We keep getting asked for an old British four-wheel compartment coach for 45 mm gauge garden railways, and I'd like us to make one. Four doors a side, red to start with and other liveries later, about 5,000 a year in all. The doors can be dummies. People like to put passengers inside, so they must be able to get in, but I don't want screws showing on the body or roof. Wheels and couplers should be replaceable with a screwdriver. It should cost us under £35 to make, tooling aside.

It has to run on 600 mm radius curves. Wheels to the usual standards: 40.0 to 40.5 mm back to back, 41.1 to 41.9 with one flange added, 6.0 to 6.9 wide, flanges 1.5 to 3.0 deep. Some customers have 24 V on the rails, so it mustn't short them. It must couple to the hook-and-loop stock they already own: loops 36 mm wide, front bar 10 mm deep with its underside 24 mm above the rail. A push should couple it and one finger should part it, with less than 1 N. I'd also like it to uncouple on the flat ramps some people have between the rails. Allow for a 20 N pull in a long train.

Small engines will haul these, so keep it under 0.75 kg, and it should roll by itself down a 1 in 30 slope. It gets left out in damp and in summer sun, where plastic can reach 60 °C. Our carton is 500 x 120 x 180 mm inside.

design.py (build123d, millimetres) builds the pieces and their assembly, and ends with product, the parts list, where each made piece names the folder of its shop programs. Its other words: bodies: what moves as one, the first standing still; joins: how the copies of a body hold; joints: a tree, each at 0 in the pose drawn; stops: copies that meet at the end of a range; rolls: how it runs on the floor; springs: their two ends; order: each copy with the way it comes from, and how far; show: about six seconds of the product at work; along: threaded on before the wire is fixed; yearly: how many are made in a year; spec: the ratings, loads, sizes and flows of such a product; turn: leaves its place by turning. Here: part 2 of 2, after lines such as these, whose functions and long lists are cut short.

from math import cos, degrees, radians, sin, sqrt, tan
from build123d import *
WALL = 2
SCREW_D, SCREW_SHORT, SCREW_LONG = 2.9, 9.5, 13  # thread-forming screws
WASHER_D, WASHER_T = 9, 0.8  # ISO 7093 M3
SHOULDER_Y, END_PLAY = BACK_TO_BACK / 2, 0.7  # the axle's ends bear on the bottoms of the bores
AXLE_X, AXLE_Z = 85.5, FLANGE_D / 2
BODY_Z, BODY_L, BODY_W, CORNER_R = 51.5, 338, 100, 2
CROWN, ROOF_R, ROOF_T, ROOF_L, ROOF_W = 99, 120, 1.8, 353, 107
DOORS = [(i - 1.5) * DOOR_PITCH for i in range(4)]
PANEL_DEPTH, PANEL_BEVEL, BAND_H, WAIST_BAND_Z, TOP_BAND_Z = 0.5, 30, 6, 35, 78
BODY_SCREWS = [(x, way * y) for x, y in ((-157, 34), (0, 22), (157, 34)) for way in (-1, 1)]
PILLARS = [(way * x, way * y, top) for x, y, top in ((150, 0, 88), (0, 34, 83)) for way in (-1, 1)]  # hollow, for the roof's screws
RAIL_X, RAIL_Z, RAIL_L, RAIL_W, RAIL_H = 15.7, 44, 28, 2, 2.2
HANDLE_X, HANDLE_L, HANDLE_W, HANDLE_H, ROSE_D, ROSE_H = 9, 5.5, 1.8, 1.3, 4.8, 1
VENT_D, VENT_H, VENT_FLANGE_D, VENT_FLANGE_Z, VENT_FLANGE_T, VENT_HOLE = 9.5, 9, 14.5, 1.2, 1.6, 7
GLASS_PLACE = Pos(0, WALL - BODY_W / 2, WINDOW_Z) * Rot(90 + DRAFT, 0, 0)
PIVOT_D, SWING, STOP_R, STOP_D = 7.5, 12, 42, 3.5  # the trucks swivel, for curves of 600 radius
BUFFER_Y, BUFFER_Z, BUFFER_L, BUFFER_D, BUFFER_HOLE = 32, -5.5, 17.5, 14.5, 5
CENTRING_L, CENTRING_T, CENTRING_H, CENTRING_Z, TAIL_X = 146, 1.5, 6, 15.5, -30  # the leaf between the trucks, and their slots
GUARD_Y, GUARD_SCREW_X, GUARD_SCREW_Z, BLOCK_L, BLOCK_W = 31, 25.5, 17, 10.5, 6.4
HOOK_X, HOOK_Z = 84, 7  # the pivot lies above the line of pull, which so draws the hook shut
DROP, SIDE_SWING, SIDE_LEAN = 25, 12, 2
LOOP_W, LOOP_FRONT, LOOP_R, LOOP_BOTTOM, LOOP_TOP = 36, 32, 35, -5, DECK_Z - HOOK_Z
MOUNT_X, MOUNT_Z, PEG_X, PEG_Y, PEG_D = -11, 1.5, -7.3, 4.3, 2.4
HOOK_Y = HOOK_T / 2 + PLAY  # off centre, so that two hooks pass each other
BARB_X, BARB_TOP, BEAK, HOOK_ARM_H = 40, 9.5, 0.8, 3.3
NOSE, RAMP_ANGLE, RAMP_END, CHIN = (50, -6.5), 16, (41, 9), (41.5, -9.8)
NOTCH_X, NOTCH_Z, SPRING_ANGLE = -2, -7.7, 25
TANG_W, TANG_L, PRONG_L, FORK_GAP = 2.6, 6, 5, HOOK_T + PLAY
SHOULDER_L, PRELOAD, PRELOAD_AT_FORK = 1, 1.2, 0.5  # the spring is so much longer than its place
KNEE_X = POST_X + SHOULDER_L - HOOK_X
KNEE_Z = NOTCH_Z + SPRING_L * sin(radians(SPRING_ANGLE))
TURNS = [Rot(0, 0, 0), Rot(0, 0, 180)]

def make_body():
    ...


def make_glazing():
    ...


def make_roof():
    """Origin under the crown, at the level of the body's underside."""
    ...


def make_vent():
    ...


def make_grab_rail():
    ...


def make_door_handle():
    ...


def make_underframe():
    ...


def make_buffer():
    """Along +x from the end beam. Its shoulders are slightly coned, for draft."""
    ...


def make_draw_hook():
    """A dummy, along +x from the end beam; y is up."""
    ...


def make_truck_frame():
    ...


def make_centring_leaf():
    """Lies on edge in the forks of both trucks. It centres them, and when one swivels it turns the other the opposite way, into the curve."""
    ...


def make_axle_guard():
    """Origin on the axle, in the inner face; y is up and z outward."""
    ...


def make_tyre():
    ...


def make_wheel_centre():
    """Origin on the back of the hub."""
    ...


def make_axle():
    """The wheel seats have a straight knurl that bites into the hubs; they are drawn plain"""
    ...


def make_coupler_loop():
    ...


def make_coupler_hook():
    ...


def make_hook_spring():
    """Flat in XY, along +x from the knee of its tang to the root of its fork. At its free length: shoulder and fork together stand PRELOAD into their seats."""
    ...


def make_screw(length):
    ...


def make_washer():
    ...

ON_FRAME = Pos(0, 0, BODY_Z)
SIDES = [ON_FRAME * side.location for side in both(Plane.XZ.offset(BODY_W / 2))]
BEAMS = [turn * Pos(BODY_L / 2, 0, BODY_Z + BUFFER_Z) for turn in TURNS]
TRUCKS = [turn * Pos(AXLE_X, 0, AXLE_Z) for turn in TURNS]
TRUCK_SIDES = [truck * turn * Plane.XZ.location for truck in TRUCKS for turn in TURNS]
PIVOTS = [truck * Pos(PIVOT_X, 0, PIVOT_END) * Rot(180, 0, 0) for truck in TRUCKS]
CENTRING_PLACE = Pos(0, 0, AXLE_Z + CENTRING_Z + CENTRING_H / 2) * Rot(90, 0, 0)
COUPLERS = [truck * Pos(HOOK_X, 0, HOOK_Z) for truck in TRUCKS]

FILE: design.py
if __name__ == "__main__":
    glazing, vent, rail, handle = make_glazing(), make_vent(), make_grab_rail(), make_door_handle()
    buffer, draw_hook, truck, guard = make_buffer(), make_draw_hook(), make_truck_frame(), make_axle_guard()
    axle, centre, tyre = make_axle(), make_wheel_centre(), make_tyre()
    loop, hook, spring = make_coupler_loop(), make_coupler_hook(), make_hook_spring()
    screw, long_screw, washer = make_screw(SCREW_SHORT), make_screw(SCREW_LONG), make_washer()
    assembly = Compound(children=[
        ON_FRAME * make_underframe(),  # Underframe-1
        ON_FRAME * make_body(),  # Body-1
        ON_FRAME * make_roof(),  # Roof-1
        *[ON_FRAME * turn * GLASS_PLACE * glazing for turn in TURNS],  # Glazing
        *[ON_FRAME * Pos(x, 0, CROWN) * vent for x in DOORS],  # Vent
        *[side * Pos(x + RAIL_X, RAIL_Z) * Rot(0, 0, 90) * rail for side in SIDES for x in DOORS],  # Grab rail
        *[side * Pos(x + HANDLE_X, WAIST_BAND_Z, ROSE_H) * handle for side in SIDES for x in DOORS],  # Door handle
        *[beam * Pos(0, y) * buffer for beam in BEAMS for y in (-BUFFER_Y, BUFFER_Y)],  # Buffer
        *[beam * Rot(90, 0, 0) * draw_hook for beam in BEAMS],  # Draw hook
        *[Pos(x, y, BODY_Z - WALL) * Rot(180, 0, 0) * screw for x, y in BODY_SCREWS],  # Body screw
        *[Pos(x, y, BODY_Z + top - WALL) * Rot(180, 0, 0) * screw for x, y, top in PILLARS],  # Roof screw
        *[place * truck for place in TRUCKS],  # Truck frame
        CENTRING_PLACE * make_centring_leaf(),  # Centring leaf-1
        *[place * washer for place in PIVOTS],  # Pivot washer
        *[place * Pos(0, 0, WASHER_T) * screw for place in PIVOTS],  # Pivot screw
        *[side * Pos(0, 0, GUARD_Y) * guard for side in TRUCK_SIDES],  # Axle guard
        *[side * Pos(x, GUARD_SCREW_Z, GUARD_Y + WALL) * screw for side in TRUCK_SIDES for x in (-GUARD_SCREW_X, GUARD_SCREW_X)],  # Guard screw
        *[side * axle for side in TRUCK_SIDES[::2]],  # Axle
        *[side * Pos(0, 0, SHOULDER_Y) * Rot(0, 0, 90) * centre for side in TRUCK_SIDES],  # Wheel centre
        *[side * Pos(0, 0, SHOULDER_Y) * tyre for side in TRUCK_SIDES],  # Tyre
        *[place * loop for place in COUPLERS],  # Coupler loop
        COUPLERS[0] * hook,  # Coupler hook-1
        COUPLERS[0] * Pos(KNEE_X, HOOK_Y, KNEE_Z) * Rot(0, SPRING_ANGLE, 0) * spring,  # Hook spring-1
        *[place * Pos(MOUNT_X, 0, MOUNT_Z) * Rot(180, 0, 0) * long_screw for place in COUPLERS],  # Coupler screw
    ])


def copies(name, first, last):
    return [f"{name}-{i}" for i in range(first, last + 1)]


def made(name, material, finish, **more):
    return {name: {"folder": name.lower().replace(" ", "_"), "material": material, "finish": finish, **more}}


def put(names, way, travel):
    return {"put": names, "from": way, "travel": travel}


def at(place, x=0, y=0, z=0):
    return list((place * Pos(x, y, z)).position)


def truck_steps(n, way):
    """Builds truck n, whose coupler points along way, and hangs it under the floor."""
    wheels = [(2 * n - 1, [0, -way, 0]), (2 * n, [0, way, 0])]
    return [
        *[{"group": f"wheel {i}", "steps": [{"put": [f"Tyre-{i}"]}, put([f"Wheel centre-{i}"], [-v for v in out], 10)]} for i, out in wheels],
        {"group": f"running gear {n}", "steps": [{"put": [f"Axle-{n}"]}, *[put([f"@wheel {i}"], out, 20) for i, out in wheels],
                                                 *[put([f"Axle guard-{i}"], out, 15) for i, out in wheels]]},
        {"group": f"truck {n}", "steps": [
            {"put": [f"Truck frame-{n}"]}, put([f"Coupler loop-{n}"], BELOW, 25), put([f"Coupler screw-{n}"], BELOW, 25),
            *([{"put": [f"Hook spring-{n}"], "path": [[(TANG_L - SHOULDER_L) * way, 0, 0], [0, 0, -20]]}, put([f"Coupler hook-{n}"], BELOW, 25)]
              if (n, way) in HOOKED else []),
            put([f"@running gear {n}"], BELOW, 40), *[put(copies("Guard screw", 2 * i - 1, 2 * i), out, 12) for i, out in wheels]]},
        put([f"@truck {n}"], BELOW, 30), {"put": [f"Pivot washer-{n}"], "path": [[0, 0, -1], [-2 * way, 0, 0], [0, 0, -30]]}, put([f"Pivot screw-{n}"], BELOW, 40)]


ABOVE, BELOW, ENDS = [0, 0, 1], [0, 0, -1], [(1, 1), (2, -1)]
HOOKED = ENDS[:1]  # one end has a hook, so that one finger parts two coaches; the second hook and spring are packed loose
product = {
    "name": "Four-wheel model railway coach, 45 mm gauge",
    "yearly": 5000,
    "pieces": {
        **made("Underframe", "ABS", "black plastic"),
        **made("Body", "ABS", "#e01e16 paint"),
        **made("Roof", "ABS", "#85878c paint"),
        **made("Glazing", "PS", "clear"),
        **made("Vent", "ABS", "black plastic"),
        **made("Grab rail", "ABS", "#c9a548 paint"),
        **made("Door handle", "ABS", "#c9a548 paint"),
        **made("Buffer", "ABS", "black plastic"),
        **made("Draw hook", "ABS", "black plastic"),
        **made("Truck frame", "ABS", "black plastic"),
        **made("Centring leaf", "acetal (POM)", "black plastic", flexible=True),
        **made("Axle guard", "ABS", "black plastic"),
        **made("Axle", "free-cutting steel 11SMnPb30", "nickel"),
        **made("Wheel centre", "PA6", "black plastic"),
        **made("Tyre", "brass C360", "nickel"),
        **made("Coupler loop", "PA6", "black plastic"),
        **made("Coupler hook", "acetal (POM)", "black plastic"),
        **made("Hook spring", "acetal (POM)", "black plastic", flexible=True),
        **{name: {"bought": f"TAPPING {SCREW_D}x{SCREW_SHORT}", "finish": "black zinc steel"} for name in ("Body screw", "Roof screw", "Pivot screw", "Guard screw")},
        "Coupler screw": {"bought": f"TAPPING {SCREW_D}x{SCREW_LONG}", "finish": "black zinc steel"},
        "Pivot washer": {"bought": "large or penny washer ISO7093 M3, 9 x 0.8, zinc steel", "material": "mild steel", "finish": "zinc steel", "grams": 0.35},
    },
    "bodies": {
        "coach": ["Underframe-1"],
        **{f"truck {n}": [f"{name}-{n}" for name in ("Truck frame", "Coupler loop", "Coupler screw")] + copies("Hook spring", n, len(HOOKED))
           + copies("Axle guard", 2 * n - 1, 2 * n) + copies("Guard screw", 4 * n - 3, 4 * n) for n, _ in ENDS},
        **{f"wheelset {n}": [f"Axle-{n}", *copies("Wheel centre", 2 * n - 1, 2 * n), *copies("Tyre", 2 * n - 1, 2 * n)] for n, _ in ENDS},
        **{f"hook {n}": [f"Coupler hook-{n}"] for n, _ in HOOKED},
    },
    "joins": [
        *[[name, "Body-1", "glue"] for name in copies("Glazing", 1, 2) + copies("Grab rail", 1, 8) + copies("Door handle", 1, 8)],
        *[[name, "Roof-1", "glue"] for name in copies("Vent", 1, 4)],
        *[[name, "Underframe-1", "glue"] for name in copies("Buffer", 1, 4) + copies("Draw hook", 1, 2)],
        *[[f"Wheel centre-{i}", f"Tyre-{i}", "press"] for i in range(1, 5)],
        *[[f"Wheel centre-{i}", f"Axle-{(i + 1) // 2}", "press"] for i in range(1, 5)],
        *[[f"Coupler hook-{n}", f"Coupler loop-{n}", "snap"] for n, _ in HOOKED],
    ],
    "joints": [joint for n, way in ENDS for joint in (
        {"name": f"swivel {n}", "type": "hinge", "on": "coach", "moves": f"truck {n}", "at": at(PIVOTS[n - 1]), "axis": [0, 0, 1], "range": [-SWING, SWING]},
        {"name": f"wheels {n}", "type": "hinge", "on": f"truck {n}", "moves": f"wheelset {n}", "at": at(TRUCKS[n - 1]), "axis": [0, 1, 0]})]
    + [{"name": f"uncouple {n}", "type": "ball", "on": f"truck {n}", "moves": f"hook {n}", "at": at(COUPLERS[n - 1], y=HOOK_Y), "axis": [0, way, 0],
        "range": {"turn": [0, DROP], "tilt": [-SIDE_SWING, SIDE_SWING], "lean": [-SIDE_LEAN, SIDE_LEAN]}} for n, way in HOOKED],
    "stops": [
        *[{"joint": f"swivel {n}", "at": end, "between": [f"Truck frame-{n}", "Underframe-1"]} for n, _ in ENDS for end in (-SWING, SWING)],
        *[{"joint": f"uncouple {n}.turn", "at": end, "between": [f"Coupler hook-{n}", f"Coupler loop-{n}"]} for n, _ in HOOKED for end in (0, DROP)],
    ],
    "springs": [{"copy": f"Hook spring-{n}", "from": [f"truck {n}", at(COUPLERS[n - 1], KNEE_X, HOOK_Y, KNEE_Z)],
                 "to": [f"hook {n}", at(COUPLERS[n - 1], NOTCH_X, HOOK_Y, NOTCH_Z)]} for n, _ in HOOKED]
    + [{"copy": "Centring leaf-1", **{end: [f"truck {n}", [way * CENTRING_L / 2, 0, CENTRING_PLACE.position.Z]] for end, (n, way) in zip(("from", "to"), ENDS)}}],
    "rolls": {"along": [1, 0, 0], "wheels": [["wheels 1", "Tyre-1"], ["wheels 2", "Tyre-3"]]},
    "order": [
        {"put": ["Underframe-1"]},
        *[put(copies("Buffer", 2 * n - 1, 2 * n) + [f"Draw hook-{n}"], [way, 0, 0], 10) for n, way in ENDS],
        {"group": "body", "steps": [
            {"put": ["Body-1"]},
            *[{"put": [f"Glazing-{n}"], "path": [[0, 2 * way, 0], [0, 0, 70]]} for n, way in ENDS],
            *[put(copies("Grab rail", 4 * n - 3, 4 * n) + copies("Door handle", 4 * n - 3, 4 * n), [0, -way, 0], 10) for n, way in ENDS]]},
        put(["@body"], ABOVE, 20),
        put(copies("Body screw", 1, 6), BELOW, 25),
        {"group": "roof", "steps": [{"put": ["Roof-1"]}, put(copies("Vent", 1, 4), ABOVE, 10)]},
        put(["@roof"], ABOVE, 30),
        put(copies("Roof screw", 1, 4), BELOW, 110),  # on the finished coach, the trucks swing aside for the driver
        *truck_steps(*ENDS[0]),
        {"put": ["Centring leaf-1"], "path": [[-20, 0, 0], [0, 0, -30]]},
        *truck_steps(*ENDS[1]),
    ],
    "show": [
        {"move": {"roll": 200}, "seconds": 2},
        {"move": {"swivel 1": SWING, "swivel 2": -SWING}, "seconds": 1},
        {"move": {"swivel 1": 0, "swivel 2": 0}, "seconds": 0.8},
        {"move": {"uncouple 1.tilt": SIDE_SWING}, "seconds": 0.5},
        {"move": {"uncouple 1.tilt": 0}, "seconds": 0.4},
        {"move": {"uncouple 1.turn": DROP}, "seconds": 0.8},
        {"move": {"uncouple 1.turn": 0}, "seconds": 0.4},
        {"move": {"roll": 0}, "seconds": 1.5},
    ],
    "spec": {"size": [2 * (AXLE_X + HOOK_X) + NOSE[0] + LOOP_FRONT, ROOF_W, BODY_Z + CROWN + VENT_H], "grams": 624,
             "loads": [{"on": f"{name}-{n}", "newtons": 20, "way": [way, 0, 0], "at": at(COUPLERS[n - 1], x, y, LOOP_BOTTOM)} for n, way in ENDS
                       for name, x, y in (("Coupler hook", BARB_X, HOOK_Y), ("Coupler loop", LOOP_FRONT - WALL, -HOOK_Y))
                       if name == "Coupler loop" or (n, way) in HOOKED]},
}
